**Six-rotor camera drone with landing gear**

**Who needs it and why**
- We supply integrators who sell roof and mast inspection systems. They add their own small camera and ground software.
- Their crews travel by van and set up at several sites a day.

**Flight**
- Size class 810: 810 mm between opposite rotor axes
- Payload 0.3 kg; take-off mass with payload at most 6 kg
- 15 minutes' hover on a 22.2 V supply, drawing 600 W
- 22 N of lift per rotor at full throttle
- A short circuit in one rotor's wiring leaves the other five powered
- Heading from a compass on board, undisturbed by the supply current

**Transport**
- Packs by hand, with no tools and no loose pieces, into 1,350 x 600 x 350 mm, propellers fitted
- Crews can see whether every arm is secured for flight

**On the ground**
- Standing height at most 550 mm
- At least 180 mm free under everything but the landing gear
- Stands on a 20 degree slope in any direction
- Takes a level landing at three times its weight, and 100 N sideways at ground level under either side's landing gear
- Takes 20 N sideways at any rotor from handling

**Must work with**
- The integrators' camera: 52 x 31 x 20 mm, 5 V, looking forward, shielded from rotor vibration
- Their ground sets: 2.4 GHz control, 900 MHz telemetry, 5.8 GHz video

**Environment and volume**
- Dry weather; grass and gravel
- 300 aircraft a year

## Design

**Rotors that just fit the circle**

On an 810 mm circle, six rotors stand 405 mm from their neighbours. A 16 inch propeller (406 mm) would touch the next one. A 15 inch one (381 mm) leaves 24 mm, so I take 15 x 5.5 carbon propellers, three of each hand.

At 5.0 kg with the 0.3 kg payload, the lift is 49 N over 0.68 m² of disc. The ideal power is 49^1.5 / √(2 x 1.225 x 0.684) = 265 W. With 46 % assumed from battery to air, that is about 580 W. A quarter of an hour at 580 W takes 145 Wh. A six-cell 9 Ah pack holds 200 Wh and leaves a quarter in reserve. With a 10 Ah pack and an aluminium frame, the aircraft would weigh 5.4 kg and take about 650 W.

The motor is a bought 4114 outrunner of 360 rpm/V, driving the propeller directly. I estimate 0.17 N m and 4,200 rpm at 8.3 N, about the lift in hover. Lift follows torque and the square of speed, so 22 N asks for 0.45 N m and 6,800 rpm. A winding of 320 rpm/V would turn at only 7,100 rpm unloaded: the 300 rpm between are worth 0.9 V, and at 15 A I estimate a loss of 1.5 V in the winding alone. At 360 rpm/V the motor turns at 8,000 rpm unloaded. Then 6,800 rpm take 18.9 V and the winding 1.3 V, together 20.2 V of the 22.2 V. The torque takes 17 A, for short climbs only, since the lasting limit is 0.35 N m.

A fresh pack's 25.2 V would drive the motor past its 20 A fuse. The flight controller therefore limits the throttle by the battery's voltage, to 91 % at 22.2 V and 80 % at 25.2 V.

**Packing six arms into a flat box**

Removable arms would leave loose pieces. Arms folded downward hang 367 mm below their pivots, which already exceeds the 350 mm box. So the arms fold flat. The two side arms are fixed and carry the landing gear; the other four swing 58 degrees toward them, until the motor mounts meet. With the blades turned along the arms, the packed aircraft is 1,191 mm long.

The arms are bought carbon tubes, 25 x 23 mm. At the outer clamp of a fixed arm, 22 N x 308 mm over a section modulus of 435 mm³ gives 16 MPa.

The centre is two 2 mm carbon plates, 30 mm apart. The other flat plates, the leg tubes and the mast are carbon too, at a higher price. In 7075 I estimate a quarter of a kilogram more over all of them. The mass limit would allow that, but the hover power with payload wouldn't: it would be about 620 W.

**An arm that locks itself and shows it**

Each folding arm turns on nylon shoulder washers, pressed by three disc springs. I estimate 1.2 N m of friction, enough to hold a folded arm's weight of about 1 N m. It can't serve as the flight lock, because 20 N at the motor is 7.3 N m.

A milled jaw near the plates' rim therefore seats the tube 53 mm from the pivot, and takes the lift as well: 22 x 367 / 53 = 152 N. A collar on the tube carries a ramped tab. It lifts a sprung stud, which drops 3 mm into the tab's hole. The stud sees 138 N, or 5 MPa in shear. A wing on top lifts it by hand. It stands 3 mm high while the stud rides on the tab, so a crew sees an arm that hasn't locked.

The clearances allow 0.28 mm at the stud, or 0.3 degrees. The propellers would meet at 4.3 degrees.

**Landing gear that folds under the fixed arms**

Fixed legs would keep the aircraft 498 mm high. Four separate legs would need four hinges and locks. I use one leg per side with a long skid across its foot. It is splayed by 17 degrees and folds outward by 69 degrees, to lie under the fixed arm.

The sideways load governs. 100 N at the ground, 303 mm below the hinge, is 30 N m. The lock pin sits only 8.7 mm from the pivot and takes 3.5 kN, or 115 MPa in double shear on a solid 4.4 mm, and up to 170 MPa where its tapped hole crosses one shear plane. The pin is therefore hardened 420 stainless, and the lug and the forked socket are 7075. Bending is the harder case: with the load spread evenly over lug and fork, it reaches about 1,300 MPa in the lock pin, near that steel's yield, and more in the 4 mm hinge pin. One flank of each notch slopes by 7 degrees, so the sprung pin wedges the leg against its stop and follows wear. Where the carbon leg tube leaves its socket, 100 N x 257 mm over 435 mm³ gives 59 MPa.

If the lug hung on its own two M2.5 screws, its 12 mm foot would give them a 6 mm lever and well over 700 MPa. I make it one piece with the next clamp inward. Four screws, 27 mm apart along the arm, then see about 180 MPa.

**Battery and camera on soft rails**

Two 12 mm carbon rails hang in rubber grommets under the plates. They carry the camera box, and the battery tray in grommets of its own. Bolting the camera to the plates would feed rotor vibration straight into it. The box is printed in PETG and clamps to the right rail; foam pads carry the camera.

**Keeping current away from the compass**

The main leads carry 60 A at rated torque, 10 mm apart. At 30 mm, such a pair makes about 130 µT, more than the earth's field. At 150 mm it makes about 5 µT. So the satellite and compass puck stands on a mast, about 150 mm above the arms' axes. Against a level earth field of some 20 µT, even 5 µT could turn the heading by 14 degrees. Main and battery leads are therefore twisted, so that their fields cancel, and the pack's two leads leave it side by side.

Near the puck, only the 47 mm from the hub to the tie mount stay untwisted. At 60 A, 47 x 10 mm make a loop of 0.028 A m². From 165 mm away, its level field is at most 1.5 x 10^-7 x 0.028 / 0.165³ = 0.9 µT, or 3 degrees. The control receiver lies on top over the right arm; telemetry and video hang under the tail.

**One fuse for each arm**

A heavy-copper board between the plates feeds each arm through its own 20 A fuse, above the 17 A peak and below the wire's 21.7 A. Avionics and camera have separate converters. The arm wires run inside the tubes, gripped by foam at the root. On folding arms they are lashed to the pivot sleeve, so that folding doesn't bend the solder joints. Each ends in a plug at its speed controller. The plug is rated at 15 A, so the 17 A peak is for seconds only.

**Making 300 a year**

At 300 aircraft, dedicated metal tooling has little to spread over. Fittings are milled or turned from bar and plate, with shapes kept to a few set-ups, and most of the aluminium ones are anodised. The flat carbon plates are routed from sheet. The controller case is sintered nylon. Only the skids' rubber buffers get a mould. Motors, propellers, carbon tubes, battery and radios are bought.

**Building and servicing it**

The hub board gets its leads on the bench. Lower plate, jaws, clamps and fixed tubes follow; then the upper plate closes the centre. Each folding arm slides in partly folded, past its jaw, and is bolted at once. Mounts, speed controllers, motors, legs, deck, rails and battery come next, and the propellers last. The arm fuses are reached through the upper plate's opening with the deck off.

**Check against the brief**

- **Size class:** met, 810 mm.
- **Take-off mass:** met by estimate, 5.0 kg with payload.
- **Hover time:** 15 minutes by calculation, to be tested.
- **Hover power:** not shown yet. About 580 W with payload rests on the assumed 46 %; below 44 % it would exceed 600 W. This is to be measured in hover, and if it fails, the aircraft must get lighter or its drive more efficient.
- **Lift of 22 N:** open. The motor needs an estimated 20.2 V of the 22.2 V, and 17 A for seconds. The drops in battery, leads and speed controller at 102 A must fit into the other 2 V and are still to be worked out; if they don't fit, the winding must change. Then to be tested on a thrust stand, with the throttle limit set.
- **Short circuit:** met for each arm behind its fuse. The main lead has no fuse, since a blown one would stop all six motors aloft.
- **Compass:** shown for the main leads only: at 26 A in hover they make at most 0.4 µT, which turns the heading by about 1 degree. For seconds at full throttle (102 A) it can be 1.6 µT, or 5 degrees. The hub's copper and the arm wires aren't in this sum and must be added before release; to be tested in flight.
- **Packed size:** met, about 1,191 x 500 x 281 mm. The telemetry aerial sets the width.
- **Hand packing and visible locks:** met.
- **Standing height:** met, 498 mm.
- **Ground clearance:** met, about 217 mm under the battery lead.
- **Slope:** met. Even with the centre of mass taken as high as the arms, it tips at 29 degrees sideways and 33 degrees fore and aft.
- **Hard landing:** about 74 N per leg, which loads the hinge less than the sideways case; the soft mounts that the battery hangs from are to be tested.
- **100 N sideways:** not shown for the pins. Against a push straight below the leg, the screws hold by calculation, but the pins' bending needs a closer sum, and thicker pins or thinner fork cheeks if that fails. A push at the skid's tip also twists the leg's joints with about 22 N m, which is to be worked out for tee, socket and lug, and to be tested.
- **20 N at a rotor:** met at the lock, with about 2 mm of play at the motor. A fixed arm sees only 14 MPa at its outer clamp.
- **Camera fit:** met, the box takes 52 x 31 x 20 mm with the lens forward, and a 5 V lead reaches it.
- **Camera vibration:** to be tested.
- **Radios:** all three bands are fitted; range is to be tested beside the carbon plates, which screen as metal does.
- **Weather:** met for dry use only, as the motor windings are open.

One hazard is unsolved. The battery plug is the only isolator, and it hangs on its leads. It needs a fixed holder, which isn't in the model yet.

design.py (build123d, millimetres) builds the pieces and their assembly, and ends with product, the parts list, where each made piece names the folder of its shop programs. Its other words: bodies: what moves as one, the first standing still; joins: how the copies of a body hold; joints: a tree, each at 0 in the pose drawn; stops: copies that meet at the end of a range; springs: their two ends; order: each copy with the way it comes from, and how far; show: about six seconds of the product at work; yearly: how many are made in a year; spec: the ratings, loads, sizes and flows of such a product; drives: what moves each axis; tools: tool points with their payload; balances: it walks, flies, swims or balances; harnesses: wires and cables with their ends, holds and runs, cut to length. Part 1 of 3:

FILE: design.py
"""Folding hexacopter on T-skids, 810 mm wheelbase. +x is forward, the fixed arms lie along y."""
import math

from build123d import *


# ---- Screws; in metal threads without a lock nut they go in with medium threadlocker
M25, M3, M4 = 2.5, 3, 4
CLEAR = {M25: 2.7, M3: 3.4, M4: 4.2}
NUT_H = 3.5  # M2.5 nylon-insert lock nut
LEAD_IN = 0.4

# ---- Layout; heights count from the arms' axes
ARM_R = 405
ARMS = [30, 90, 150, 210, 270, 330]
FIXED = [90, 270]
FRONT = [30, 330]
FOLDS = {30: 1, 150: -1, 210: 1, 330: -1}  # the way each folding arm swings
ANTICLOCKWISE = [90, 210, 330]
BLADES_AT = {30: -56, 90: 35, 150: 0, 210: -40, 270: -83, 330: -50}
FOLD_ANGLE, FITTING_ANGLE = 58, 40  # until the motor mounts meet; where an arm slides in clear of its jaw
TUBE_D, TUBE_WALL = 25, 1
LEG_Y, LEG_DROP, LEG_L, LEG_SPLAY, LEG_FOLD = 97, 27, 304, 17, 69
BUFFER_D = 25
ARM_Z = BUFFER_D / 2 + LEG_L * math.cos(math.radians(LEG_SPLAY)) + LEG_DROP

# ---- Centre plates
GAP, PLATE_T, THIN_T = 30, 2, 1.5
INNER, OUTER = GAP / 2, GAP / 2 + PLATE_T
CORNER_R = 1.6
PLATE_PROW = [(95, 25), (101, 32), (81.5, 66)]
LOWER_RIM = [*PLATE_PROW, (81.5, 87), (74, 91), (59, 82), (30, 98), (28, 102), (22, 105)]
UPPER_RIM = [*PLATE_PROW, (33, 94), (29, 101), (22, 105)]
SIDE_WINDOW = [(33, 78.5), (27.5, 76), (27.5, 62.5), (39, 55.5), (50.5, 61.5), (51, 67.5), (48, 70.5), (42, 71.5)]
END_WINDOW = [(80, 4), (81.5, 6), (81.5, 10), (78, 13.5), (67.5, 8.5), (65, 3)]
ARM_WINDOW = [(76.5, 4), (74, 8), (70.5, 7.5), (65.5, 3), (60, 3)]
LOWER_EYE = 24
UPPER_EYE = [(25.5, 15), (11, 27)]
SPARE_R, SPARE_D, RIM_HOLES, PROW_HOLE_X = 56, 5, (24, 91), 88
EDGING_T, EDGING_LIP = 0.8, 1.2  # rubber round the front windows, where the leads pass
KEY_L, KEY_W, KEY_H, KEY_PLAY = 12, 5, 1.5, 0.3
RING_RIM = [(35, 9), (38.5, 14), (38.5, 23.5), (16, 40)]
RING_T, RING_HOLE, RING_HOLE_D, RING_SLOT = 2.5, (24, 26), 4.5, (19, 5)
RING_PANEL, RING_PANEL_DEPTH, RING_SLOT_BELLY, RING_POCKET = [(42, 17), (29.5, 6)], 0.8, (12, 6.5), (7.6, 1.3)

# ---- Fixed arm clamps
CLAMP_YS = [34, 70, LEG_Y]
CLAMP_SCREW_X, CLAMP_T, CLAMP_POST, CLAMP_WALL, CLAMP_PAD, CLAMP_SPLIT = 15, 7, 5.6, 2, 13, 0.25
FIXED_TUBE_FROM = 30
LUG_REACH, LUG_SILL = LEG_Y - CLAMP_YS[1], 7  # a leg's moment goes into four screws: 100 N sideways on the skid ask 180 MPa of them
BUSH_D, BUSH_BORE, BUSH_T, BUSH_IN = 24, 6, 10, 30  # foam that grips the wires in each arm's root

# ---- Arm folds
PIVOT_R, SLEEVE_D, SLEEVE_L, PIVOT_BORE = 38, 6, 29, 8  # the sleeve is short of the plates, so that the screw's load goes through the washers
WASHER_D, WASHER_BORE, WASHER_T, WASHER_SPIGOT = 12, 6.1, 1.6, (8.04, 2.5)
# Three nested disc springs give 630 N, of which about 500 reach the washers: 1.2 N m of friction, against 1 N m of a folded arm's weight.
DISC_D, DISC_T, DISC_CONE, DISCS = 8, 0.4, 0.05, 3  # DIN 2093 A 8, its cone pressed down from 0.2
ROOT_D, ROOT_L, ROOT_SEAT, ROOT_BORE, ROOT_TAIL, ROOT_SHOULDER, ROOT_R = 28.5, 40, 18, 21, 6, 13, 4.2
ROOT_FLAT = INNER - WASHER_T
GLUE_BORE = TUBE_D + 0.2

# ---- Arm latches: a sprung stud drops into the tab of a collar on the tube. 20 N at the motor shear it with 140 N; the arm has 0.3 degrees of play
JAW_R, JAW_BACK, JAW_SCREW, JAW_TAPPED = 91, 19.5, 8, 7.5
JAW_W, JAW_POST, JAW_RIB, JAW_REACH, JAW_SEAT, JAW_MOUTH, JAW_BEVEL = 22, 9, 3, 5, 25.1, (3, 1.2), 1.5
JAW_WINDOW, JAW_BORE, JAW_ROOF, JAW_EYE = (15.5, 5.5), 6, 2, 3.2
COLLAR_D, COLLAR_W, TAB_TOP, TAB_T, TAB_HOLE, TAB_SHOULDER, TAB_L, TAB_TIP, TAB_RAMP = 28, 10, -1, 4, 6.4, 20.5, 28, 4, (4.5, 3.2)
STUD_D, STUD_TIP, STUD_BODY, STUD_NECK, STUD_NOSE, STUD_TOP, STUD_THREAD, STUD_LIFT = 5.92, -4, 7.5, 4.2, 0.6, 21, 6.5, 3.5
LATCH_SPRING_D, LATCH_WIRE, LATCH_COILS, LATCH_FREE = 5.5, 0.5, 5, 13.2  # 3 N shut, 6 N lifted
LATCH_FITTED = INNER - JAW_ROOF - STUD_TIP - STUD_BODY
LEVER_STEM, LEVER_HOLE, LEVER_H, LEVER_L, LEVER_W, LEVER_FOOT, LEVER_FLARE, LEVER_BEVEL, LEVER_TAPPED = 7, 8, 14, 18, 3, 7.4, 30, 1.5, 8
LEVER_NECK = 2.5

# ---- Motor mounts; x outward from the motor's axis
MOUNT_FROM, MOUNT_TO, MOUNT_H, TUBE_END, WIRE_BORE = -66.5, -25.5, 14.5, -29, 22
MOUNT_MID = (MOUNT_FROM + MOUNT_TO) / 2
MOUNT_RIM = [(25, 8), (22, 19.5), (20, 21.5), (7, 21.5), (5, 23.5), (-5, 23.5), (-7, 21.5), (-21, 21.5), (MOUNT_TO, 15),
             (-28.5, 18), (-32.5, 18), (-36, MOUNT_H), (-56, MOUNT_H), (-59.5, 18), (-63.5, 18), (MOUNT_FROM, 15)]
NOSE_EYE = [(22, 9), (16.5, 11.5), (9, 18.5), (-9, 18.5), (-16, WIRE_BORE / 2), (TUBE_END - 3, WIRE_BORE / 2)]
MOUNT_R = 2.1
NOSE_LOW, NOSE_TOP, GUSSET_LOW, GUSSET_TO = -2, 2.5, -5, -22
GUARD_FROM, GUARD_TO, GUARD_W, GUARD_LOW, GUARD_T, GUARD_LIP, GUARD_WINDOW = 5, 25, 14, -11, 2.5, -3.5, 6
CAP_SCREWS = [(MOUNT_MID + x, y) for x in (-15.5, 15.5) for y in (-CLAMP_SCREW_X, CLAMP_SCREW_X)]
NOSE_SCREWS = [(x, y) for x in (-18.5, 18.5) for y in (-18, 18)]
CAP_TO, CAP_SEAT, CAP_RECESS, CAP_BEVEL, CAP_FLARE_FROM, CAP_FLARE = -26, 4.8, 5, 1.5, 7.5, 30
CAP_SECTION = [(19, CLAMP_SPLIT), (19, 3.5), (8, MOUNT_H)]
CAP_SLOTS, CAP_SLOT = [-11.5, -4, 4, 11.5], (13, 3.4)
ESC_PLATE_RIM = [(-18, 9), (-22, 13), (-25, 13), (-28, 18), (-33, 18), (-36, 13), (-56, 13), (-59, 18), (-64, 18), (-67, 13), (-81, 13), (-85, 9)]
ESC_PLATE_SLOTS, ESC_PLATE_SLOT = [-76, -61, -46, -31], (16, 6)
ESC_X, ESC_SIZE, ESC_SKIN = -49, (68, 25, 8.5), 0.4
ESC_MOUTH, ESC_SOCKET, ESC_GRIP = -30, (6, 20.2, 5.2), 10  # XT30 (2+2)
ESC_Z = -MOUNT_H - THIN_T - ESC_SIZE[2] / 2
TIE_W, TIE_T, TIE_HEAD, ARM_BUNDLE, BUNDLE_Y = 3.6, 1.2, (6, 4.5, 6), 6.2, 10

# ---- Motor 4114, bought whole with its bell balanced; z from its foot
MOTOR_Z = NOSE_TOP + PLATE_T
MOTOR_D, MOTOR_H, MOTOR_PCD, SHAFT_D = 46, 30, 25, 4  # standard foot: four M3 on a 25 circle
MOTOR_EYE, MOTOR_VENT, MOTOR_VENT_R = 10, (11, 7.5), 13.5
BASE_D, BASE_T, BASE_NOTCH, BASE_COLLAR, BASE_TUBE, BASE_H, BASE_BORE = 34, 4, 9, 16, 12.95, 24.5, 7.8
BASE_GROOVE = (2, 0.6)  # height and size
BEARING_D, BEARING_W, BEARING_RING, BEARING_ZS, SHIM_T = 9, 4, 5.6, [0.5, 20.7], 0.5  # 684
STATOR_D, STATOR_BORE, STATOR_Z, STATOR_H, TEETH, TOOTH_W, YOKE_R, SHOE_T, SLOT_MOUTH = 41, 13, 7.5, 14, 18, 2.2, 10, 1.2, 1.6
COIL, COIL_HEAD = [(18.8, 3), (10.6, 1.6)], 2.5
POLES, AIR_GAP, POLE_GAP = 24, 0.3, 1
FLUX_BORE, FLUX_FROM, FLUX_TO = 44, 4.5, 24
BELL_UNDER = BEARING_ZS[1] + BEARING_W + SHIM_T
BELL_SKIRT, BELL_BORE = 21.6, 41.6
BELL_CROWN = [(MOTOR_D / 2, 25.6), (21.4, 27.2), (11.5, 29), (10.5, MOTOR_H)]
SPOKES, SPOKE_W, BELL_HUB = 6, 4, 24  # the windows between the spokes are open over the rim
SHAFT_FROM, SHAFT_TO, SHAFT_JOURNAL, SHAFT_PILOT = -2, 35.5, 3.99, 3.95  # the journal slides into its bearings
CLIP_GROOVE, CLIP_D, CLIP_T = 3.2, 7, 0.6  # DIN 6799

# ---- Propeller 15 x 5.5: radius, chord, thickness, blade angle, leading edge ahead of the centre line, camber
BLADE = [(7, 14, 2.8, 0, 7, 0), (14, 15, 2.8, 2, 7.5, 0), (23, 19, 2.8, 10, 8.5, 0.3), (35, 29, 2.8, 19, 11.5, 0.9),
         (50, 37, 2.8, 22, 14, 1.4), (72, 35, 2.6, 17, 13.5, 1.4), (100, 31, 2.3, 12.5, 12, 1.2), (130, 26, 2, 9.7, 10.5, 1),
         (157, 21, 1.7, 8, 8.5, 0.8), (175, 16, 1.5, 7.3, 6, 0.6), (185, 11, 1.3, 7, 2, 0.4), (190.5, 6, 1.1, 6.7, -2, 0.2)]
HUB_D, HUB_T, PROP_SCREW, PROP_CAP_T, SINK_D = 21, 3.2, 6, 3, 6.8  # standard hub: 4 bore, two M3 12 apart

# ---- Legs; z along the leg from its pivot
LUG_W, LUG_T, LUG_FOOT, LUG_R, LUG_STOP, LUG_HEEL, LUG_BORE, LUG_NOTCH = 9.9, 12, (20, 4), 11.5, 11.8, 7, 4.05, 4.5
FORK_W, FORK_R, FORK_FLOOR, HINGE_PIN, HINGE_SEAT, HINGE_PIN_L = 10, 7.5, LUG_STOP, 4, 3.98, 24
SOCKET_NECK, SOCKET_STEP, SOCKET_D, SOCKET_L, SOCKET_SEAT = 25, 19.5, 27.5, 48, 27.5
LOCK_AT, LOCK_TRAVEL, LOCK_D, LOCK_SLOT, LOCK_L = 8.7, 5.5, 4.4, 4.45, 25.4
LOCK_WEDGE, LOCK_SPARE = 7, 1.3  # one flank of each notch slopes, self-locking: the pin wedges the leg against its heel and follows wear
DOME_D, DOME_H, DOME_RIM, BUTTON_STUD, BUTTON_RELIEF, LOCK_TAPPED = 9, 3.5, 1.4, 6, (1.8, 1.5), 8
DOME_FLATS = 8  # for two spanners
SPRING_D, SPRING_WIRE, SPRING_COILS, SPRING_FREE, SPRING_BORE, SPRING_SEAT = 4, 0.5, 13, 18.5, 4.4, 26  # slim enough to follow the pin into its notch
SPRING_FITTED = SPRING_SEAT - LOCK_AT - LOCK_D / 2
TEE_D, TEE_H, TEE_NOSE, TEE_SHOULDER, TEE_SEAT, TEE_SLIT, TEE_SPOT = 29, 34, 10.2, 15, 15, 1.2, 8
TEE_SCREWS = [(26, 13.6, 30), (11, 11, 25)]  # height, half the grip, length
SKID_D, SKID_L = 16, 450
BUFFER_L, BUFFER_END, BUFFER_BORE, BUFFER_NOSE, BUFFER_BEVEL, BUFFER_GROOVES, BUFFER_GROOVE = 38, 3, 15.4, 8, 3, [13, 24], (2, 1.2)

# ---- Rails, tray and battery
RAIL_D, RAIL_L, RAIL_XS, RAIL_Y = 12, 430, (3, -16), 77.5  # the right rail is slid back flush with the camera box
HANGER_X, HANGER_H, HANGER_D, HANGER_BORE, HANGER_T, HANGER_SCREW, HANGER_TAPPED = 76, 13, 20, 16, 5, 7, 5.6
GROMMET_D, GROMMET_L, GROMMET_BORE = 21, 9, 11.5
RAIL_Z = -OUTER - HANGER_H
TRAY_X, TRAY_HANGER = -8, 32
TRAY_RIM = [(35, 26), (38, 29), (38, 86), (35, 89), (26, 89), (22, 83)]
TRAY_SLOTS, TRAY_SLOT = [-60, -40, -20, 0, 20, 40, 60], (36, 10)
TRAY_Z = RAIL_Z - HANGER_H - PLATE_T
CUSHION = (54, 150, 6)
BATTERY, BATTERY_R, BATTERY_END, CELLS, CELL_CREASE = (70, 170, 55), 4, 3, 6, (0.3, 1.5)
BATTERY_Z = TRAY_Z - CUSHION[2] - BATTERY[2] / 2
STRAP_Y, STRAP_W, STRAP_T = 14, 20, 1.5
PLUG_AT, PLUG = (-177, 0, -59), (9.5, 20, 17.5)  # EC5, each half
BALANCE_Y, BALANCE_PLUG = 36, (5.7, 7.8, 19.8)  # JST XH 7, parked on the pack's front

# ---- Camera box; from its rear end on the right rail's axis
BOX_X, BOX_L, BOX_TOP, BOX_LOW, BOX_OUT, BOX_IN, BOX_WALL = 140, 59, 10, -59, -14.5, 35.5, 2.5
BOX_LUG, BOX_NOTCH, BOX_SILL, BOX_SLIT, BOX_SCREW, BOX_BORE = 8.5, (20, 42), -16, 1, (10, -10.3), 12.1
CAMERA, CAMERA_Y, LENS_D, LENS_L, LENS_HOLE = (52, 31, 20), 18, 14, 6, 17

# ---- Deck, mast and avionics
PAD = (12, 12, 2)
POSTS, POST_D, POST_H = [(x, y) for x in (-25, 25) for y in (-40, 40)], 5, 8
DECK_RIM, DECK_WINDOW_X, DECK_WINDOW = [(46, 28), (26, 48), (-26, 48), (-30, 44)], -12, (18, 20)
DECK_Z = OUTER + POST_H
DECK_TOP = DECK_Z + THIN_T
MAST_AT, MAST_D, MAST_BORE, MAST_FROM, MAST_L = (-9, -35), 4, 4.1, 12, 110
FOOT_D, FOOT_T, FOOT_BODY, FOOT_SHOULDER, FOOT_CONE, FOOT_H, FOOT_PCD = 24, 4, 14, 20, (11, 7), 32, 19
SEAT_D, SEAT_NECK, SEAT_H, SEAT_RIM, SEAT_GRIP = 26, 7, 9, 1.5, 6
SEAT_Z = MAST_FROM + MAST_L - SEAT_GRIP
PUCK_D, PUCK_H, PUCK_FOOT, PUCK_BELT, PUCK_TURN = 62, 16, 46, (4, 8), -35
CASE_X, CASE, CASE_R, CASE_WALL = 25, (40, 58, 12), 4, 1.5
CASE_SCREWS, CASE_POST, CASE_BOSS, CASE_RECESS, CASE_PILOT, CASE_HOLE = [(x, y) for x in (-14.5, 14.5) for y in (-23.5, 23.5)], 7, 5, (4.6, 2), 1.7, 2.5
CASE_Z = DECK_TOP + PAD[2]
FC_BOARD, FC_BOARD_R, FC_BOARD_Z = (36, 54, 1.2), 2, 3.2
CASE_SPLIT = FC_BOARD_Z + FC_BOARD[2]
FC_PORTS = {"hub": (180, -1, 10), "gps": (180, 14, 6), "imu": (180, -14.7, 4), "radio": (0, 0, 4), "service": (0, 11.2, 6), "receiver": (270, 0, 3)}  # facing, offset, pins
GH_PITCH, GH_ENDS, GH_DEPTH, PORT_H, PORT_EASE = 1.25, 5, 3.5, 5, 1.3  # JST GH
USB_BAY, LAMP_AT, LIGHT_PIPE = 12, (-5.5, -16), (3, 5.5, 4, 1)  # micro USB; the pipe's shank and head
IMU_X, IMU = -59, (30, 36, 20)
RECEIVER_Y, RECEIVER, RECEIVER_SOCKET = -78, (23, 46, 13), 14
RADIO_AT, RADIO = (-74, 49), (48, 25, 10)
VIDEO_AT, VIDEO = (-69, 8), (50, 22, 10)
BELLY_Z = -OUTER - PAD[2] - RADIO[2] / 2
WHIP_KNEE, WHIP_DROOP, WHIP = 34, 27, [(5.5, 0), (5, 40), (2.6, 78), (2, 136), (2.8, 139), (2.8, 149), (1.5, 157)]
DOME_AERIAL, DOME_AERIAL_TILT, SMA_D, SMA_L = (29, 16), 20, 7, 7.5

# ---- Power hub
HUB_RIM, HUB_BOARD_T, HUB_POST_H = [(61, 12), (25, 12), (25, 21), (19, 27)], 2, 5
HUB_BOARD_Z = -INNER + HUB_POST_H
HUB_FEEDS = {30: (16, 13, 45), 90: (0, 15, 90), 150: (-16, 13, 135), 210: (-16, -13, 225), 270: (0, -15, 270), 330: (16, -13, 315)}
HUB_MAIN_X, HUB_LINK_X, HUB_VIDEO, HUB_BARE = -46, -3, (48, 6), 8
TIE_MOUNT, TIE_BRIDGE, TIE_BRIDGE_X = (14, 8, 1.5), (7, 6, 4.4), 6.5
MAIN_PADS, FEED_PADS = (10, 4.6), (5.2, 1.8)  # pitch and hole

# ---- Supply, and the nets of each socket from pin 1 on
VOLTS, ARM_AMPS, PHASE_AMPS, ARM_PEAK_AMPS, ARM_FUSE = 22.2, 10, 13, 17, 20  # feed and motor leads at rated torque; the feed at full throttle
VIDEO_NETS = ["CAM5V", "VIDEO", "GND"]
FC_NETS = {"hub": ["+5V", *[f"PWM{n}" for n in range(1, 7)], "VSENSE", "GND", "GND"], "gps": ["GPS5V", "GPS_TX", "GPS_RX", "SCL", "SDA", "GND"],
           "imu": ["+5V", "IMU_SCL", "IMU_SDA", "GND"], "radio": ["RADIO5V", "RADIO_TX", "RADIO_RX", "GND"],
           "service": ["+3V3", "SWDIO", "SWCLK", "SWO", "NRST", "GND"], "receiver": ["+5V", "RC_IN", "GND"]}

UP = (Align.CENTER, Align.CENTER, Align.MIN)
DOWN = (Align.CENTER, Align.CENTER, Align.MAX)
CORNER = (Align.MIN, Align.MIN, Align.MIN)


def polar(r, angle):
    return r * math.cos(math.radians(angle)), r * math.sin(math.radians(angle))


def halved(half):
    """An outline from its +y half, given from +x to -x."""
    return [*half, *[(x, -y) for x, y in reversed(half)]]


def quartered(quarter):
    return halved([*quarter, *[(-x, y) for x, y in reversed(quarter)]])


def outline(points, radius=0):
    with BuildSketch() as sketch:
        with BuildLine():
            clockwise = sum(a[0] * b[1] - b[0] * a[1] for a, b in zip(points, [*points[1:], points[0]])) < 0
            Polyline(*(points[::-1] if clockwise else points), close=True)
        make_face()
        if radius:
            fillet(sketch.vertices(), radius)
    return sketch.sketch


def section(points):
    """The half section (r, z) of a round piece."""
    return Plane.XZ * outline(points)


def jaw_spots(along):
    """Where the jaws' screws and studs pass the plates."""
    return [tuple((Rot(0, 0, a) * Pos(JAW_R + u, -way * JAW_BACK)).position)[:2] for a, way in FOLDS.items() for u in along]


PIVOTS = [polar(PIVOT_R, a) for a in FOLDS]
CLAMP_SCREWS = [(x, side * y) for side in (1, -1) for y in CLAMP_YS for x in (-CLAMP_SCREW_X, CLAMP_SCREW_X)]
JAW_SCREWS = jaw_spots((-JAW_SCREW, JAW_SCREW))
LOCKS = jaw_spots((0,))
HUB_SCREWS = [(SPARE_R, 0), (-SPARE_R, 0)]
HANGER_YS = [side * RAIL_Y + y for side in (1, -1) for y in (-HANGER_SCREW, HANGER_SCREW)]
HANGER_SCREWS = [(x, y) for x in (HANGER_X, -HANGER_X) for y in HANGER_YS]
TRAY_SCREWS = [(x, y) for x in (TRAY_HANGER, -TRAY_HANGER) for y in HANGER_YS]
MOTOR_SCREWS = [polar(MOTOR_PCD / 2, a) for a in (45, 135, 225, 315)]
FOOT_SCREWS = [polar(FOOT_PCD / 2, a) for a in (45, 135, 225, 315)]
PROP_SCREWS = [(-PROP_SCREW, 0), (PROP_SCREW, 0)]
BELL_HOLES = [*PROP_SCREWS, (0, -PROP_SCREW), (0, PROP_SCREW)]
FIXED_TUBE_L = ARM_R + TUBE_END - FIXED_TUBE_FROM
FOLDING_TUBE_L = ARM_R + TUBE_END - PIVOT_R - ROOT_SEAT
LEG_TUBE_L = LEG_L - SOCKET_SEAT - TEE_SEAT


# ---------------------------------------------------------------- Centre
def centre_plate(rim, key_ys):
    """What both centre plates share: windows, clamp slots and screw holes."""
    with BuildSketch() as sketch:
        add(outline(quartered(rim), CORNER_R))
        for sx, sy in ((1, 1), (-1, 1), (-1, -1), (1, -1)):
            add(outline([(sx * x, sy * y) for x, y in SIDE_WINDOW], CORNER_R), mode=Mode.SUBTRACT)
        for angle in (0, 180):
            add(Rot(0, 0, angle) * outline(halved(END_WINDOW), CORNER_R), mode=Mode.SUBTRACT)
        for angle in FOLDS:
            add(Rot(0, 0, angle) * outline(halved(ARM_WINDOW), CORNER_R), mode=Mode.SUBTRACT)
        with Locations(*[(0, side * y) for y in key_ys for side in (1, -1)]):
            SlotOverall(KEY_L, KEY_W, mode=Mode.SUBTRACT)
        for spots, d in ((CLAMP_SCREWS + JAW_SCREWS, CLEAR[M25]), (PIVOTS, CLEAR[M4]), (LOCKS, LEVER_HOLE)):
            with Locations(*spots):
                Circle(d / 2, mode=Mode.SUBTRACT)
    return sketch.sketch


def make_lower_plate():
    with BuildPart() as plate:
        extrude(centre_plate(LOWER_RIM, CLAMP_YS[:2]), PLATE_T)
        extrude(outline([polar(LOWER_EYE / 2 / math.cos(math.pi / 8), 22.5 + 45 * k) for k in range(8)], CORNER_R), PLATE_T, mode=Mode.SUBTRACT)
        with BuildSketch():
            with Locations((0, LEG_Y + LUG_T / 2), (0, -LEG_Y - LUG_T / 2)):
                RectangleRounded(LUG_FOOT[0] + KEY_PLAY, 2 * (LUG_T + CORNER_R), CORNER_R)  # notches for the leg lugs
            with Locations(*HANGER_SCREWS):
                Circle(CLEAR[M25] / 2)
            with PolarLocations(SPARE_R, 6):
                Circle(CLEAR[M25] / 2)
        extrude(amount=PLATE_T, mode=Mode.SUBTRACT)
    return plate.part


def make_upper_plate():
    with BuildPart() as plate:
        extrude(centre_plate(UPPER_RIM, CLAMP_YS), PLATE_T)
        extrude(outline(quartered(UPPER_EYE), CORNER_R), PLATE_T, mode=Mode.SUBTRACT)
        with PolarLocations(SPARE_R, 6):
            Hole(SPARE_D / 2)
        with Locations(*POSTS, *quartered([RIM_HOLES]), (PROW_HOLE_X, 0), (-PROW_HOLE_X, 0)):
            Hole(CLEAR[M25] / 2)
    return plate.part


def make_window_edging():
    window = outline(halved(END_WINDOW), CORNER_R)
    lip, opening = offset(window, EDGING_LIP), offset(window, -EDGING_T)
    with BuildPart() as edging:
        extrude(window, PLATE_T)
        for z in (-EDGING_T, PLATE_T):
            extrude(Pos(0, 0, z) * lip, EDGING_T)
        extrude(opening, GAP, both=True, mode=Mode.SUBTRACT)
    return edging.part


def make_hub_ring():
    with BuildPart() as ring:
        extrude(outline(quartered(RING_RIM), MOUNT_R), RING_T)
        extrude(outline(quartered(UPPER_EYE), MOUNT_R), RING_T, mode=Mode.SUBTRACT)
        with BuildSketch():
            with GridLocations(0, 2 * CLAMP_YS[0], 1, 2):
                SlotOverall(*RING_SLOT)
                SlotOverall(*RING_SLOT_BELLY)
            with GridLocations(2 * RING_HOLE[0], 2 * RING_HOLE[1], 2, 2):
                Circle(RING_HOLE_D / 2)
            with GridLocations(2 * CLAMP_SCREW_X, 2 * CLAMP_YS[0], 2, 2):
                Circle(CLEAR[M25] / 2)
            with Locations(*PIVOTS):
                Circle(CLEAR[M4] / 2)
        extrude(amount=RING_T, mode=Mode.SUBTRACT)
        for angle in (0, 180):
            extrude(Pos(0, 0, RING_T) * Rot(0, 0, angle) * outline(halved(RING_PANEL), MOUNT_R), -RING_PANEL_DEPTH, mode=Mode.SUBTRACT)
        with Locations((0, 0, RING_T)), GridLocations(2 * CLAMP_SCREW_X, 2 * CLAMP_YS[0], 2, 2):
            Hole(RING_POCKET[0] / 2, RING_POCKET[1])
    return ring.part


def make_arm_clamp():
    """The lower half of a clamp on a tube along y; turned over, the upper half."""
    with BuildPart() as clamp:
        with BuildSketch(Plane.XZ) as arch:
            Circle(TUBE_D / 2 + CLAMP_WALL)
            Rectangle(CLAMP_PAD, GAP)
            with GridLocations(2 * CLAMP_SCREW_X, 0, 2, 1):
                Rectangle(CLAMP_POST, GAP)
            fillet([v for v in arch.vertices() if abs(v.Y) < INNER - 0.1], CORNER_R)
            Circle(TUBE_D / 2, mode=Mode.SUBTRACT)
        extrude(amount=CLAMP_T / 2, both=True)
        split(bisect_by=Plane.XY.offset(-CLAMP_SPLIT), keep=Keep.BOTTOM)
        with BuildSketch(Plane.XY.offset(-INNER)):
            SlotOverall(KEY_L - KEY_PLAY, KEY_W - KEY_PLAY)
        extrude(amount=-KEY_H)
        with GridLocations(2 * CLAMP_SCREW_X, 0, 2, 1):
            Hole(CLEAR[M25] / 2)
    return clamp.part


def lock_notch(side):
    """Along x from the leg's pivot. The flank on that side slopes, and touches the lock pin."""
    slope, r = math.radians(LOCK_WEDGE), LUG_NOTCH / 2
    floor = (LOCK_AT - LOCK_SPARE, side * ((LOCK_D / 2 - r) / math.cos(slope) - LOCK_SPARE * math.tan(slope)))
    with BuildSketch() as notch:
        with Locations(floor):
            Circle(r)
            for turn in (0, side * LOCK_WEDGE):
                Rectangle(LUG_R / 2, LUG_NOTCH, rotation=turn, align=(Align.MIN, Align.CENTER))
    return notch.sketch


def make_lug_clamp():
    """The two outer lower clamps on one sill, with the lug that the leg turns on: two lock notches, and a heel beyond each."""
    down, up = LEG_SPLAY - 90, LEG_SPLAY + LEG_FOLD - 90
    heels = [Vector(polar(LUG_STOP, a)) + Vector(polar(LUG_HEEL, a + turn)) for a, turn in ((down, -90), (up, 90))]
    neck, side = LEG_DROP - INNER - LUG_FOOT[1], LUG_T / 2
    width, notches = 2 * CLAMP_SCREW_X + CLAMP_POST, [Rot(0, 0, down) * lock_notch(1), Rot(0, 0, up) * lock_notch(-1)]
    with BuildPart() as clamp:
        for y, length, height in ((0, LUG_T, INNER - CLAMP_SPLIT), (-LUG_REACH / 2, LUG_REACH, LUG_SILL), (-LUG_REACH, CLAMP_T, INNER - CLAMP_SPLIT)):
            with Locations((0, y, -INNER)):
                Box(width, length, height, align=UP)
        with Locations((0, 0, -INNER)):
            Box(LUG_FOOT[0], LUG_T, LUG_FOOT[1], align=DOWN)
        with BuildSketch(Plane.XY.offset(-INNER)):
            with Locations((0, -LUG_REACH)):
                SlotOverall(KEY_L - KEY_PLAY, KEY_W - KEY_PLAY)
        extrude(amount=-KEY_H)
        Cylinder(TUBE_D / 2, 3 * LUG_REACH, rotation=(90, 0, 0), mode=Mode.SUBTRACT)
        with Locations((0, -LUG_REACH / 2)), GridLocations(2 * CLAMP_SCREW_X, LUG_REACH, 2, 2):
            Hole(CLEAR[M25] / 2)
        with BuildSketch(Plane.YZ.shift_origin((0, 0, -LEG_DROP))):
            with BuildLine():
                CenterArc((0, 0), LUG_R, down, LEG_FOLD)
                Polyline(polar(LUG_R, up), polar(LUG_STOP, up), heels[1], (side + 2, neck), (-side, neck), (-side, -side), heels[0], polar(LUG_STOP, down), polar(LUG_R, down))
            make_face()
            Circle(LUG_BORE / 2, mode=Mode.SUBTRACT)
            add(notches, mode=Mode.SUBTRACT)
        extrude(amount=LUG_W / 2, both=True)
    return clamp.part


def tube(d, length, wall=TUBE_WALL):
    with BuildPart() as piece:
        Cylinder(d / 2, length, align=UP)
        Hole(d / 2 - wall)
    return piece.part


def make_fixed_tube():
    return tube(TUBE_D, FIXED_TUBE_L)


def make_folding_tube():
    return tube(TUBE_D, FOLDING_TUBE_L)


def make_wire_bush():
    with BuildPart() as bush:
        Cylinder(BUSH_D / 2, BUSH_T, align=UP)
        Hole(BUSH_BORE / 2)
    return bush.part


def make_root_socket():
    """On the pivot, along x. The wires leave by the open sides of its tail."""
    r, bore = ROOT_D / 2, GLUE_BORE / 2
    with BuildPart() as socket:
        revolve(outline([(-ROOT_TAIL, ROOT_BORE / 2), (ROOT_SEAT, ROOT_BORE / 2), (ROOT_SEAT, bore), (ROOT_L - LEAD_IN, bore), (ROOT_L, bore + LEAD_IN),
                         (ROOT_L, r - LEAD_IN), (ROOT_L - LEAD_IN, r), (-ROOT_TAIL, r)]), Axis.X)
        with BuildSketch() as plan:
            add(outline(halved([(ROOT_L, r + 1), (ROOT_SHOULDER, r + 1), (ROOT_SHOULDER, ROOT_TAIL), (0, ROOT_TAIL)])))
            fillet([v for v in plan.vertices() if v.X > 1 and abs(v.Y) < r], ROOT_R)
            Circle(ROOT_TAIL)
        extrude(amount=ROOT_FLAT, both=True, mode=Mode.INTERSECT)
        Hole(PIVOT_BORE / 2)
    return socket.part


def make_pivot_sleeve():
    with BuildPart() as sleeve:
        Cylinder(SLEEVE_D / 2, SLEEVE_L, align=UP)
        chamfer(sleeve.edges().filter_by(GeomType.CIRCLE), 0.3)
        Hole(CLEAR[M4] / 2)
    return sleeve.part


def make_pivot_washer():
    with BuildPart() as washer:
        Cylinder(WASHER_SPIGOT[0] / 2, WASHER_T + WASHER_SPIGOT[1], align=UP)
        chamfer(washer.edges().group_by(Axis.Z)[-1], LEAD_IN)
        Cylinder(WASHER_D / 2, WASHER_T, align=UP)
        chamfer(washer.edges().group_by(Axis.Z)[0], 0.3)
        Hole(WASHER_BORE / 2)
    return washer.part


def make_disc_spring():
    with BuildPart() as disc:
        revolve(section([(DISC_D / 2, 0), (DISC_D / 2, DISC_T), (CLEAR[M4] / 2, DISC_T + DISC_CONE), (CLEAR[M4] / 2, DISC_CONE)]))
    return disc.part


def make_arm_jaw():
    """For a tube along x. It spans the plates: two ribs seat the tube, and the post behind them guides the stud across a window for the collar's tab."""
    back, r, (run, rise) = -JAW_BACK - JAW_POST / 2, JAW_SEAT / 2, JAW_MOUTH
    with BuildPart() as jaw:
        with BuildSketch(Plane.YZ):
            add(outline(halved([(JAW_REACH, INNER), (back, INNER)])))
            Circle(r, mode=Mode.SUBTRACT)
            add(outline(halved([(JAW_REACH, r + rise), (JAW_REACH - run, r), (0, r)])), mode=Mode.SUBTRACT)
        extrude(amount=JAW_W / 2, both=True)
        chamfer(jaw.edges().filter_by(Axis.Z).group_by(Axis.Y)[0], JAW_BEVEL)
        with Locations((0, back + JAW_POST, 0)):
            Box(JAW_W - 2 * JAW_RIB, GAP, GAP, align=(Align.CENTER, Align.MIN, Align.CENTER), mode=Mode.SUBTRACT)
        with BuildSketch(Plane.XZ):
            with Locations((0, TAB_TOP - TAB_T / 2)):
                RectangleRounded(*JAW_WINDOW, MOUNT_R)
        extrude(amount=-back, mode=Mode.SUBTRACT)
        with Locations(Pos(0, -JAW_BACK, -INNER) * Rot(180, 0, 0)):
            CounterSinkHole(JAW_BORE / 2, JAW_BORE / 2 + LEAD_IN, GAP - JAW_ROOF, 90)
            Hole(JAW_EYE / 2)
        with Locations((0, -JAW_BACK, -INNER), (0, -JAW_BACK, INNER)), GridLocations(2 * JAW_SCREW, 0, 2, 1):
            Hole(M25 / 2, JAW_TAPPED)
    return jaw.part


def make_arm_collar():
    """On a tube along x. The ramp on its tab lifts the stud as the arm swings home."""
    low, (run, fall) = TAB_TOP - TAB_T, TAB_RAMP
    plan = [(COLLAR_W / 2, COLLAR_D), (COLLAR_W / 2, -TAB_SHOULDER), (TAB_TIP / 2, -TAB_L)]
    with BuildPart() as collar:
        with BuildSketch(Plane.YZ) as profile:
            Circle(COLLAR_D / 2)
            add(outline([(0, TAB_TOP), (run - TAB_L, TAB_TOP), (-TAB_L, TAB_TOP - fall), (-TAB_L, low), (0, low)]))
            fillet([v for v in profile.vertices() if -COLLAR_D / 2 < v.X < 0], MOUNT_R)
            Circle(GLUE_BORE / 2, mode=Mode.SUBTRACT)
        extrude(amount=COLLAR_W, both=True)
        extrude(outline([*plan, *[(-x, y) for x, y in plan[::-1]]]), COLLAR_D, both=True, mode=Mode.INTERSECT)
        with Locations((0, -JAW_BACK)):
            Hole(TAB_HOLE / 2)
    return collar.part


STUD_STOP = INNER - JAW_ROOF - STUD_LIFT
STUD_OUTSIDE = [(M3 / 2 - LEAD_IN, STUD_TOP), (M3 / 2, STUD_TOP - LEAD_IN), (M3 / 2, STUD_STOP), (STUD_NECK / 2, STUD_STOP),
                (STUD_NECK / 2, STUD_TIP + STUD_BODY), (STUD_D / 2, STUD_TIP + STUD_BODY), (STUD_D / 2, STUD_TIP + STUD_NOSE), (STUD_D / 2 - STUD_NOSE, STUD_TIP)]


def make_lock_stud():
    with BuildPart() as stud:
        revolve(section([(0, STUD_TOP), *STUD_OUTSIDE, (0, STUD_TIP)]))
    return stud.part


def make_latch_spring():
    """The room that the fitted coil takes."""
    return tube(LATCH_SPRING_D, LATCH_FITTED, LATCH_WIRE)


def make_lock_lever():
    """A wing that two fingers lift. It stands high until the stud has dropped."""
    shoulder = LEVER_NECK + (LEVER_L - LEVER_FOOT) / 2 / math.tan(math.radians(LEVER_FLARE))
    half = [(LEVER_FOOT / 2, 0), (LEVER_FOOT / 2, LEVER_NECK), (LEVER_L / 2, shoulder), (LEVER_L / 2, LEVER_H - LEVER_BEVEL), (LEVER_L / 2 - LEVER_BEVEL, LEVER_H)]
    with BuildPart() as lever:
        with BuildSketch() as plan:
            Circle(LEVER_STEM / 2)
            Rectangle(LEVER_L, LEVER_W)
            fillet([v for v in plan.vertices() if abs(v.X) < LEVER_STEM / 2], MOUNT_R)
        extrude(amount=LEVER_H)
        extrude(section([*half, *[(-x, z) for x, z in half[::-1]]]), LEVER_STEM, both=True, mode=Mode.INTERSECT)
        with BuildSketch():
            Circle(LEVER_L)
            Circle(LEVER_STEM / 2, mode=Mode.SUBTRACT)
        extrude(amount=LEVER_NECK, mode=Mode.SUBTRACT)
        Hole(M3 / 2, LEVER_TAPPED)
    return lever.part


def make_power_hub():
    with BuildPart() as board:
        extrude(outline(quartered(HUB_RIM), CORNER_R), HUB_BOARD_T)
        with Locations(*HUB_SCREWS):
            Hole(CLEAR[M25] / 2)
        for (pitch, d), places in ((MAIN_PADS, [(HUB_MAIN_X, 0, 0)]), (FEED_PADS, HUB_FEEDS.values())):
            with Locations(*[Pos(x, y) * Rot(0, 0, turn) for x, y, turn in places]), GridLocations(0, pitch, 1, 2):
                Hole(d / 2)
    return board.part


def make_tie_mount():
    """On its screw; the bridge for the tie stands beside it."""
    with BuildPart() as mount:
        with Locations((TIE_BRIDGE_X, 0)):
            Box(*TIE_BRIDGE, align=DOWN)
            Box(TIE_W + 0.4, TIE_BRIDGE[1], TIE_BRIDGE[2] - TIE_T, align=DOWN, mode=Mode.SUBTRACT)
        with Locations((TIE_BRIDGE_X / 2, 0)):
            Box(*TIE_MOUNT, align=DOWN)
        Hole(CLEAR[M25] / 2)
    return mount.part


# ---------------------------------------------------------------- Arm tips
def mount_plan(start, end):
    """The mount's outline between two places along the arm."""
    with BuildSketch() as plan:
        add(outline(halved(MOUNT_RIM), MOUNT_R))
        with Locations(((start + end) / 2, 0)):
            Rectangle(end - start, 2 * MOTOR_D, mode=Mode.INTERSECT)
    return plan.sketch


def make_motor_mount():
    post = NOSE_EYE[0][0]
    ahead = (Align.MIN, Align.CENTER, Align.MIN)
    with BuildPart() as mount:
        extrude(Pos(0, 0, -MOUNT_H) * mount_plan(MOUNT_FROM, MOUNT_TO), MOUNT_H - CLAMP_SPLIT)
        extrude(Pos(0, 0, NOSE_LOW) * mount_plan(MOUNT_TO, GUARD_TO), NOSE_TOP - NOSE_LOW)
        extrude(Pos(0, 0, GUSSET_LOW) * mount_plan(MOUNT_TO, GUSSET_TO), NOSE_LOW - GUSSET_LOW)
        with BuildSketch(Plane.XY.offset(GUSSET_LOW)):
            add(outline(halved(NOSE_EYE), MOUNT_R))
            with Locations((MOUNT_TO, 0)):
                Rectangle(MOTOR_D, MOTOR_D, align=(Align.MAX, Align.CENTER), mode=Mode.SUBTRACT)
            fillet(vertices().group_by(Axis.X)[0], MOUNT_R)
        extrude(amount=NOSE_TOP - GUSSET_LOW, mode=Mode.SUBTRACT)
        with Locations((GUARD_FROM, 0, GUARD_LOW)):  # the guard under the nose
            Box(GUARD_TO - GUARD_FROM, GUARD_W, GUARD_T, align=ahead)
            Box(GUARD_T, GUARD_W, GUARD_LIP - GUARD_LOW, align=ahead)
        with Locations((post, 0, GUARD_LOW + GUARD_T)):
            Box(GUARD_TO - post, GUARD_W, NOSE_LOW - GUARD_LOW - GUARD_T, align=ahead)
            Box(GUARD_TO - post, GUARD_WINDOW, MOUNT_H, align=ahead, mode=Mode.SUBTRACT)
        with Locations(Plane.YZ.offset(MOUNT_FROM)):
            Cylinder(TUBE_D / 2, TUBE_END - MOUNT_FROM, align=UP, mode=Mode.SUBTRACT)
            Cylinder(WIRE_BORE / 2, GUSSET_TO - MOUNT_FROM, align=UP, mode=Mode.SUBTRACT)
        with Locations(*CAP_SCREWS, *NOSE_SCREWS):
            Hole(M25 / 2)
    return mount.part


def make_mount_cap():
    with BuildPart() as cap:
        extrude(Plane.YZ.offset(MOUNT_FROM) * outline([*CAP_SECTION, *[(-y, z) for y, z in CAP_SECTION[::-1]]]), CAP_TO - MOUNT_FROM)
        chamfer(cap.edges().filter_by(Axis.Y).group_by(Axis.Z)[-1], CAP_BEVEL)
        extrude(mount_plan(MOUNT_FROM, CAP_TO), MOUNT_H, mode=Mode.INTERSECT)
        with Locations(Plane.YZ.offset(MOUNT_FROM)):
            Cylinder(TUBE_D / 2, CAP_TO - MOUNT_FROM, align=UP, mode=Mode.SUBTRACT)
        with BuildSketch():
            with Locations(*[(MOUNT_MID + x, 0) for x in CAP_SLOTS]):
                SlotOverall(*CAP_SLOT, rotation=90)
        extrude(amount=MOUNT_H, mode=Mode.SUBTRACT)
        with Locations(*[(x, y, MOUNT_H) for x, y in CAP_SCREWS]):
            CounterBoreHole(CLEAR[M25] / 2, CAP_RECESS / 2, MOUNT_H - CAP_SEAT)
        with Locations(*[(x, y, CAP_FLARE_FROM) for x, y in CAP_SCREWS]):
            Cone(CAP_RECESS / 2, CAP_RECESS / 2 + MOUNT_H * math.tan(math.radians(CAP_FLARE)), MOUNT_H, align=UP, mode=Mode.SUBTRACT)
    return cap.part


def make_motor_plate():
    with BuildPart() as plate:
        extrude(mount_plan(MOUNT_TO, GUARD_TO), PLATE_T)
        with BuildSketch():
            Circle(MOTOR_EYE / 2)
            with PolarLocations(MOTOR_VENT_R, 4):
                SlotOverall(*MOTOR_VENT, rotation=90)
            with Locations(*MOTOR_SCREWS):
                Circle(CLEAR[M3] / 2)
            with Locations(*NOSE_SCREWS):
                Circle(CLEAR[M25] / 2)
        extrude(amount=PLATE_T, mode=Mode.SUBTRACT)
    return plate.part


def make_esc_plate():
    with BuildPart() as plate:
        extrude(outline(halved(ESC_PLATE_RIM), CORNER_R), THIN_T)
        with BuildSketch():
            with Locations(*[(x, 0) for x in ESC_PLATE_SLOTS]):
                SlotOverall(*ESC_PLATE_SLOT, rotation=90)
            with Locations(*CAP_SCREWS):
                Circle(CLEAR[M25] / 2)
        extrude(amount=THIN_T, mode=Mode.SUBTRACT)
    return plate.part


def make_esc_sleeve():
    length, width, height = ESC_SIZE
    with BuildPart() as sleeve:
        Box(*ESC_SIZE)
        fillet(sleeve.edges(), 2.5)
        with BuildPart(mode=Mode.SUBTRACT) as room:
            Box(length - 2 * ESC_SKIN, width - 2 * ESC_SKIN, height - 2 * ESC_SKIN)
            fillet(room.edges(), 2.5 - ESC_SKIN)
        with BuildSketch(Plane.YZ):
            RectangleRounded(width - 3, height - 2.5, 1.5)
        extrude(amount=length, both=True, mode=Mode.SUBTRACT)
    return sleeve.part


def make_speed_controller():
    """The board in the sleeve: six transistors over a heat plate, its processor, a capacitor and the socket"""
    top, inward = ESC_SIZE[2] / 2 - ESC_SKIN, (Align.MIN, Align.CENTER, Align.CENTER)
    with BuildPart() as unit:
        with Locations((9, 0, 0)):
            Box(48, 23, 1.6, align=UP)
            with GridLocations(12, 7, 2, 3):
                Box(6, 5, 2, align=DOWN)
        with Locations((9, 0, -2)):
            Box(36, 20, top - 2, align=DOWN)
        with Locations((0, 0, 1.6), (14, 0, 1.6)):
            Box(7, 7, top - 1.6, align=UP)
        with Locations((-18, 0, 0)):
            Cylinder(3.5, 19, rotation=(90, 0, 0))
        with Locations((ESC_MOUTH, 0, 0)):
            Box(ESC_SOCKET[0] + 3, ESC_SOCKET[1] + 2, ESC_SOCKET[2] + 1.6, align=inward)
            Box(*ESC_SOCKET, align=inward, mode=Mode.SUBTRACT)
    return unit.part


def make_esc_plug():
    """From the socket's mouth."""
    with BuildPart() as plug:
        with BuildSketch(Plane.YZ.offset(-ESC_GRIP)):
            RectangleRounded(*ESC_SOCKET[1:], 2)
        extrude(amount=ESC_GRIP + ESC_SOCKET[0])
    return plug.part


def make_esc_tie():
    """Drawn shut round cap, mount, speed controller and the wires under it."""
    low, side = ESC_Z - ESC_SIZE[2] / 2, ESC_SIZE[1] / 2
    half = [(MOUNT_H, -MOUNT_H), CAP_SECTION[-1][::-1], CAP_SECTION[-1]]
    wires = [(BUNDLE_Y + y, low - ARM_BUNDLE / 2 + z) for y, z in (polar(ARM_BUNDLE / 2 + 0.25, angle) for angle in (-112.5, -67.5, -22.5))]
    with BuildPart() as tie:
        with BuildSketch(Plane.YZ):
            loop = outline([(-side, low + 0.5), *wires, *half, *[(-y, z) for y, z in half[::-1]]])
            add(loop)
            offset(amount=TIE_T)
            add(loop, mode=Mode.SUBTRACT)
        extrude(amount=TIE_W / 2, both=True)
        with Locations((0, -side - TIE_T - TIE_HEAD[1] / 2, low + 2)):
            Box(*TIE_HEAD)
    return tie.part


# ---------------------------------------------------------------- Motor and propeller
BASE_OUTSIDE = [(BASE_D / 2, 0), (BASE_D / 2, BASE_T), (BASE_COLLAR / 2, BASE_T), (BASE_COLLAR / 2, STATOR_Z), (BASE_TUBE / 2, STATOR_Z), (BASE_TUBE / 2, BASE_H)]
BASE_INSIDE = [(BEARING_D / 2, BASE_H), (BEARING_D / 2, BEARING_ZS[1]), (BASE_BORE / 2, BEARING_ZS[1]),
               (BASE_BORE / 2, BEARING_ZS[0] + BEARING_W), (BEARING_D / 2, BEARING_ZS[0] + BEARING_W), (BEARING_D / 2, 0)]
BELL_SPIGOT_SIDE = [(FLUX_BORE / 2, BELL_SKIRT), (FLUX_BORE / 2, FLUX_TO), (MOTOR_D / 2, FLUX_TO)]

SHAFT_STEPS = [(SHAFT_JOURNAL, SHAFT_FROM, BELL_UNDER), (SHAFT_D, BELL_UNDER, MOTOR_H), (SHAFT_PILOT, MOTOR_H, SHAFT_TO)]


def make_motor_base():
    with BuildPart() as base:
        revolve(section([*BASE_OUTSIDE, *BASE_INSIDE]))
        with BuildSketch(Plane.XY.offset(BASE_GROOVE[0])):
            Circle(BASE_D)
            Circle(BASE_D / 2 - BASE_GROOVE[1], mode=Mode.SUBTRACT)
        extrude(amount=BASE_GROOVE[1], mode=Mode.SUBTRACT)
        with BuildSketch():
            with PolarLocations(BASE_D / 2 + 1, 4):
                SlotOverall(2 * BASE_NOTCH, BASE_NOTCH)  # ways for cooling air and the leads
        extrude(amount=BASE_T, mode=Mode.SUBTRACT)
        with Locations(*MOTOR_SCREWS):
            Hole(M3 / 2)
    return base.part


def make_stator():
    """A stack of 0.2 mm laminations, drawn as one"""
    with BuildPart() as stack:
        with BuildSketch(Plane.XY.offset(STATOR_Z)):
            Circle(STATOR_D / 2)
            Circle(STATOR_D / 2 - SHOE_T, mode=Mode.SUBTRACT)
            with PolarLocations(STATOR_D / 2, TEETH):
                Rectangle(4 * SHOE_T, SLOT_MOUTH, mode=Mode.SUBTRACT)
            with PolarLocations(0, TEETH, 180 / TEETH):
                Rectangle(STATOR_D / 2 - SHOE_T / 2, TOOTH_W, align=(Align.MIN, Align.CENTER))
            Circle(YOKE_R)
            Circle(STATOR_BORE / 2, mode=Mode.SUBTRACT)
        extrude(amount=STATOR_H)
    return stack.part


def make_winding():
    """Each coil of enamelled wire is drawn as a block"""
    with BuildPart() as coils:
        with BuildSketch(Plane.XY.offset(STATOR_Z - COIL_HEAD)):
            with PolarLocations(0, TEETH, 180 / TEETH):
                Polygon(*halved(COIL), align=None)
        extrude(amount=STATOR_H + 2 * COIL_HEAD)
        with BuildSketch(Plane.XY.offset(STATOR_Z)):
            with PolarLocations(YOKE_R, TEETH, 180 / TEETH):
                Rectangle(YOKE_R, TOOTH_W, align=(Align.MIN, Align.CENTER))
        extrude(amount=STATOR_H, mode=Mode.SUBTRACT)
        with BuildSketch(Plane.XY.offset(STATOR_Z - COIL_HEAD)):  # the links from coil to coil
            Circle(YOKE_R + 1)
            Circle(YOKE_R - 1, mode=Mode.SUBTRACT)
        extrude(amount=COIL_HEAD - 0.5)
    return coils.part


def make_magnets():
    """Separate magnets, drawn with a thin back that makes them one piece"""
    back = FLUX_BORE / 2 - 0.03
    with BuildPart() as magnets:
        with BuildSketch(Plane.XY.offset(STATOR_Z)):
            Circle(back)
            Circle(STATOR_D / 2 + AIR_GAP, mode=Mode.SUBTRACT)
            with PolarLocations(back - 0.2, POLES):
                Rectangle(2, POLE_GAP, align=(Align.MAX, Align.CENTER), mode=Mode.SUBTRACT)
        extrude(amount=STATOR_H)
    return magnets.part


def make_flux_ring():
    with BuildPart() as ring:
        revolve(section([(FLUX_BORE / 2, FLUX_FROM), (MOTOR_D / 2, FLUX_FROM), (MOTOR_D / 2, FLUX_TO), (FLUX_BORE / 2 + 0.3, FLUX_TO), (FLUX_BORE / 2, FLUX_TO - 0.3)]))
    return ring.part


def make_bell():
    with BuildPart() as bell:
        revolve(section([(SHAFT_D / 2, BELL_UNDER), (BELL_BORE / 2, BELL_UNDER), (BELL_BORE / 2, BELL_SKIRT), *BELL_SPIGOT_SIDE, *BELL_CROWN, (SHAFT_D / 2, MOTOR_H)]))
        with BuildSketch(Plane.XY.offset(BELL_UNDER - SHIM_T)) as windows:
            Circle(MOTOR_D)
            Circle(BELL_HUB / 2, mode=Mode.SUBTRACT)
            with PolarLocations(MOTOR_D / 2, SPOKES):
                Rectangle(MOTOR_D + 2, SPOKE_W, mode=Mode.SUBTRACT)
            fillet(windows.vertices(), MOUNT_R)
        extrude(amount=MOTOR_H, mode=Mode.SUBTRACT)
        with Locations(*BELL_HOLES):
            Hole(M3 / 2)
    return bell.part


def make_motor_shaft():
    with BuildPart() as shaft:
        for d, start, end in SHAFT_STEPS:
            with Locations((0, 0, start)):
                Cylinder(d / 2, end - start, align=UP)
        rims = shaft.edges().filter_by(GeomType.CIRCLE).sort_by(Axis.Z)
        chamfer([rims[0], rims[-1]], 0.3)
        with BuildSketch():
            Circle(SHAFT_D)
            Circle(CLIP_GROOVE / 2, mode=Mode.SUBTRACT)
        extrude(amount=-CLIP_T - 0.05, mode=Mode.SUBTRACT)
    return shaft.part


def aerofoil(radius, chord, thickness, angle, lead, camber):
    points = []
    for k in range(16):
        turn = math.radians(270 + 22.5 * k)
        aft = (1 - math.cos(turn)) / 2
        rise = 4 * camber * aft * (1 - aft) + thickness / 2 * math.sin(turn) * (1.2 - 0.45 * aft)
        points.append(Vector(radius, lead - aft * chord, rise).rotate(Axis.X, angle) + Vector(0, 0, HUB_T / 2))
    return Wire([Edge.make_spline(points, periodic=True, parameters=list(range(17)))])


def make_propeller_ccw():
    blade = Solid.make_loft([aerofoil(*row) for row in BLADE])
    with BuildPart() as propeller:
        Cylinder(HUB_D / 2, HUB_T, align=UP, rotation=(0, 0, 90))
        with PolarLocations(0, 2):
            add(blade)
        Hole(SHAFT_D / 2)
        with Locations(*PROP_SCREWS):
            Hole(CLEAR[M3] / 2)
    return propeller.part


def make_propeller_cw():
    other = make_propeller_ccw()
    with BuildPart() as propeller:
        mirror(other, Plane.XZ)
    return propeller.part


def make_propeller_cap():
    with BuildPart() as cap:
        Cylinder(HUB_D / 2, PROP_CAP_T, align=UP)
        chamfer(cap.edges().group_by(Axis.Z)[-1], LEAD_IN)
        Hole(SHAFT_D / 2 + 0.05)
        with Locations(*[(x, y, PROP_CAP_T) for x, y in PROP_SCREWS]):
            CounterSinkHole(CLEAR[M3] / 2, SINK_D / 2, counter_sink_angle=90)
    return cap.part


# ---------------------------------------------------------------- Legs
SOCKET_OUTSIDE = [(SOCKET_NECK / 2, FORK_R), (SOCKET_NECK / 2, -SOCKET_STEP), (SOCKET_D / 2, -SOCKET_STEP - 1), (SOCKET_D / 2, -SOCKET_L)]
SOCKET_INSIDE = [(GLUE_BORE / 2 + LEAD_IN, -SOCKET_L), (GLUE_BORE / 2, -SOCKET_L + LEAD_IN), (GLUE_BORE / 2, -SOCKET_SEAT)]


def make_leg_socket():
    with BuildPart() as socket:
        revolve(section([(0, FORK_R), *SOCKET_OUTSIDE, *SOCKET_INSIDE, (0, -SOCKET_SEAT)]))
        with BuildSketch(Plane.YZ) as cheeks:
            Circle(FORK_R)
            Rectangle(2 * FORK_R, FORK_FLOOR, align=(Align.CENTER, Align.MAX))
            with Locations((0, -FORK_FLOOR)):
                Rectangle(2 * SOCKET_D, SOCKET_L, align=(Align.CENTER, Align.MAX))
            fillet([v for v in cheeks.vertices() if abs(v.X) < SOCKET_D / 2 and v.Y < -FORK_R], 3.2)
        extrude(amount=SOCKET_D, both=True, mode=Mode.INTERSECT)
        with Locations((0, 0, -FORK_FLOOR)):
            Box(FORK_W, SOCKET_D, SOCKET_L, align=UP, mode=Mode.SUBTRACT)
        with BuildSketch(Plane.YZ):
            Circle(HINGE_SEAT / 2)
            with Locations((0, -LOCK_AT - (LOCK_TRAVEL - LOCK_SPARE) / 2)):
                SlotOverall(LOCK_SPARE + LOCK_TRAVEL + LOCK_D, LOCK_SLOT, rotation=90)
        extrude(amount=SOCKET_D, both=True, mode=Mode.SUBTRACT)
        Cylinder(SPRING_BORE / 2, SPRING_SEAT, align=DOWN, mode=Mode.SUBTRACT)
    return socket.part


def dome():
    with BuildSketch(Plane.XZ) as half:
        with BuildLine():
            Polyline((0, DOME_H), (0, 0), (DOME_D / 2, 0), (DOME_D / 2, DOME_RIM))
            TangentArc((0, DOME_H), (DOME_D / 2, DOME_RIM), tangent=(1, 0))
        make_face()
    return half.sketch


def make_lock_pin():
    with BuildPart() as pin:
        revolve(dome())
        Box(2 * DOME_D, DOME_FLATS, 4 * DOME_H, mode=Mode.INTERSECT)
        Cylinder(LOCK_D / 2, LOCK_L, align=DOWN)
        chamfer(pin.edges().group_by(Axis.Z)[0], 0.3)
        with Locations((0, 0, -LOCK_L)):
            Cylinder(M25 / 2, LOCK_TAPPED, align=UP, mode=Mode.SUBTRACT)
    return pin.part


def make_lock_button():
    with BuildPart() as button:
        revolve(dome())
        Box(2 * DOME_D, DOME_FLATS, 4 * DOME_H, mode=Mode.INTERSECT)
        Cylinder(BUTTON_RELIEF[0] / 2, BUTTON_RELIEF[1], align=DOWN)
        with Locations((0, 0, -BUTTON_STUD)):
            Cylinder(M25 / 2, BUTTON_STUD - BUTTON_RELIEF[1], align=UP)
        chamfer(button.edges().group_by(Axis.Z)[0], 0.3)
    return button.part


def make_lock_spring():
    """The room that the fitted coil takes."""
    return tube(SPRING_D, SPRING_FITTED, SPRING_WIRE)


def make_leg_tube():
    with BuildPart() as leg:
        add(tube(TUBE_D, LEG_TUBE_L))
        with Locations((0, 0, TEE_SCREWS[0][0] - TEE_SEAT)):
            Cylinder(CLEAR[M25] / 2, TEE_D, rotation=(90, 0, 0), mode=Mode.SUBTRACT)
    return leg.part


def make_tee():
    """On the skid's axis. Two screws draw its slit shut on leg and skid."""
    flank = [polar(TEE_NOSE, -15), (TEE_D / 2 + 0.5, TEE_SHOULDER), (TEE_D / 2 + 0.5, TEE_H)]
    with BuildPart() as tee:
        revolve(section([(0, -TEE_NOSE), (TEE_D / 2, -TEE_NOSE), (TEE_D / 2, TEE_H - LEAD_IN), (TEE_D / 2 - LEAD_IN, TEE_H), (TUBE_D / 2 + LEAD_IN, TEE_H),
                         (TUBE_D / 2, TEE_H - LEAD_IN), (TUBE_D / 2, TEE_SEAT), (0, TEE_SEAT)]))
        with BuildSketch(Plane.YZ):
            Circle(TEE_NOSE)
            add(outline([*flank, *[(-y, z) for y, z in flank[::-1]]]))
            Circle(SKID_D / 2, mode=Mode.SUBTRACT)
            Rectangle(TEE_SLIT, TEE_H, align=(Align.CENTER, Align.MIN), mode=Mode.SUBTRACT)
        extrude(amount=TEE_D, both=True, mode=Mode.INTERSECT)
        for z, grip, _ in TEE_SCREWS:
            with Locations(Pos(0, -grip, z) * Rot(90, 0, 0), Pos(0, grip, z) * Rot(-90, 0, 0)):
                Cylinder(TEE_SPOT / 2, TEE_SPOT, align=UP, mode=Mode.SUBTRACT)
                Cylinder(CLEAR[M25] / 2, grip, align=DOWN, mode=Mode.SUBTRACT)
    return tee.part


def make_skid():
    return tube(SKID_D, SKID_L)


def make_buffer():
    """From its closed end, along -z."""
    r = BUFFER_D / 2
    with BuildPart() as buffer:
        Cylinder(r, BUFFER_L, align=DOWN)
        fillet(buffer.edges().group_by(Axis.Z)[-1], BUFFER_NOSE)
        chamfer(buffer.edges().group_by(Axis.Z)[0], BUFFER_BEVEL)
        for z in BUFFER_GROOVES:
            width, depth = BUFFER_GROOVE
            revolve(section([(r, -z + width / 2), (r - depth, -z + width / 4), (r - depth, -z - width / 4), (r, -z - width / 2)]), mode=Mode.SUBTRACT)
        with Locations((0, 0, -BUFFER_END)):
            Cylinder(BUFFER_BORE / 2, BUFFER_L, align=DOWN, mode=Mode.SUBTRACT)
    return buffer.part


# ---------------------------------------------------------------- Rails and what they carry
def make_rail():
    return tube(RAIL_D, RAIL_L)
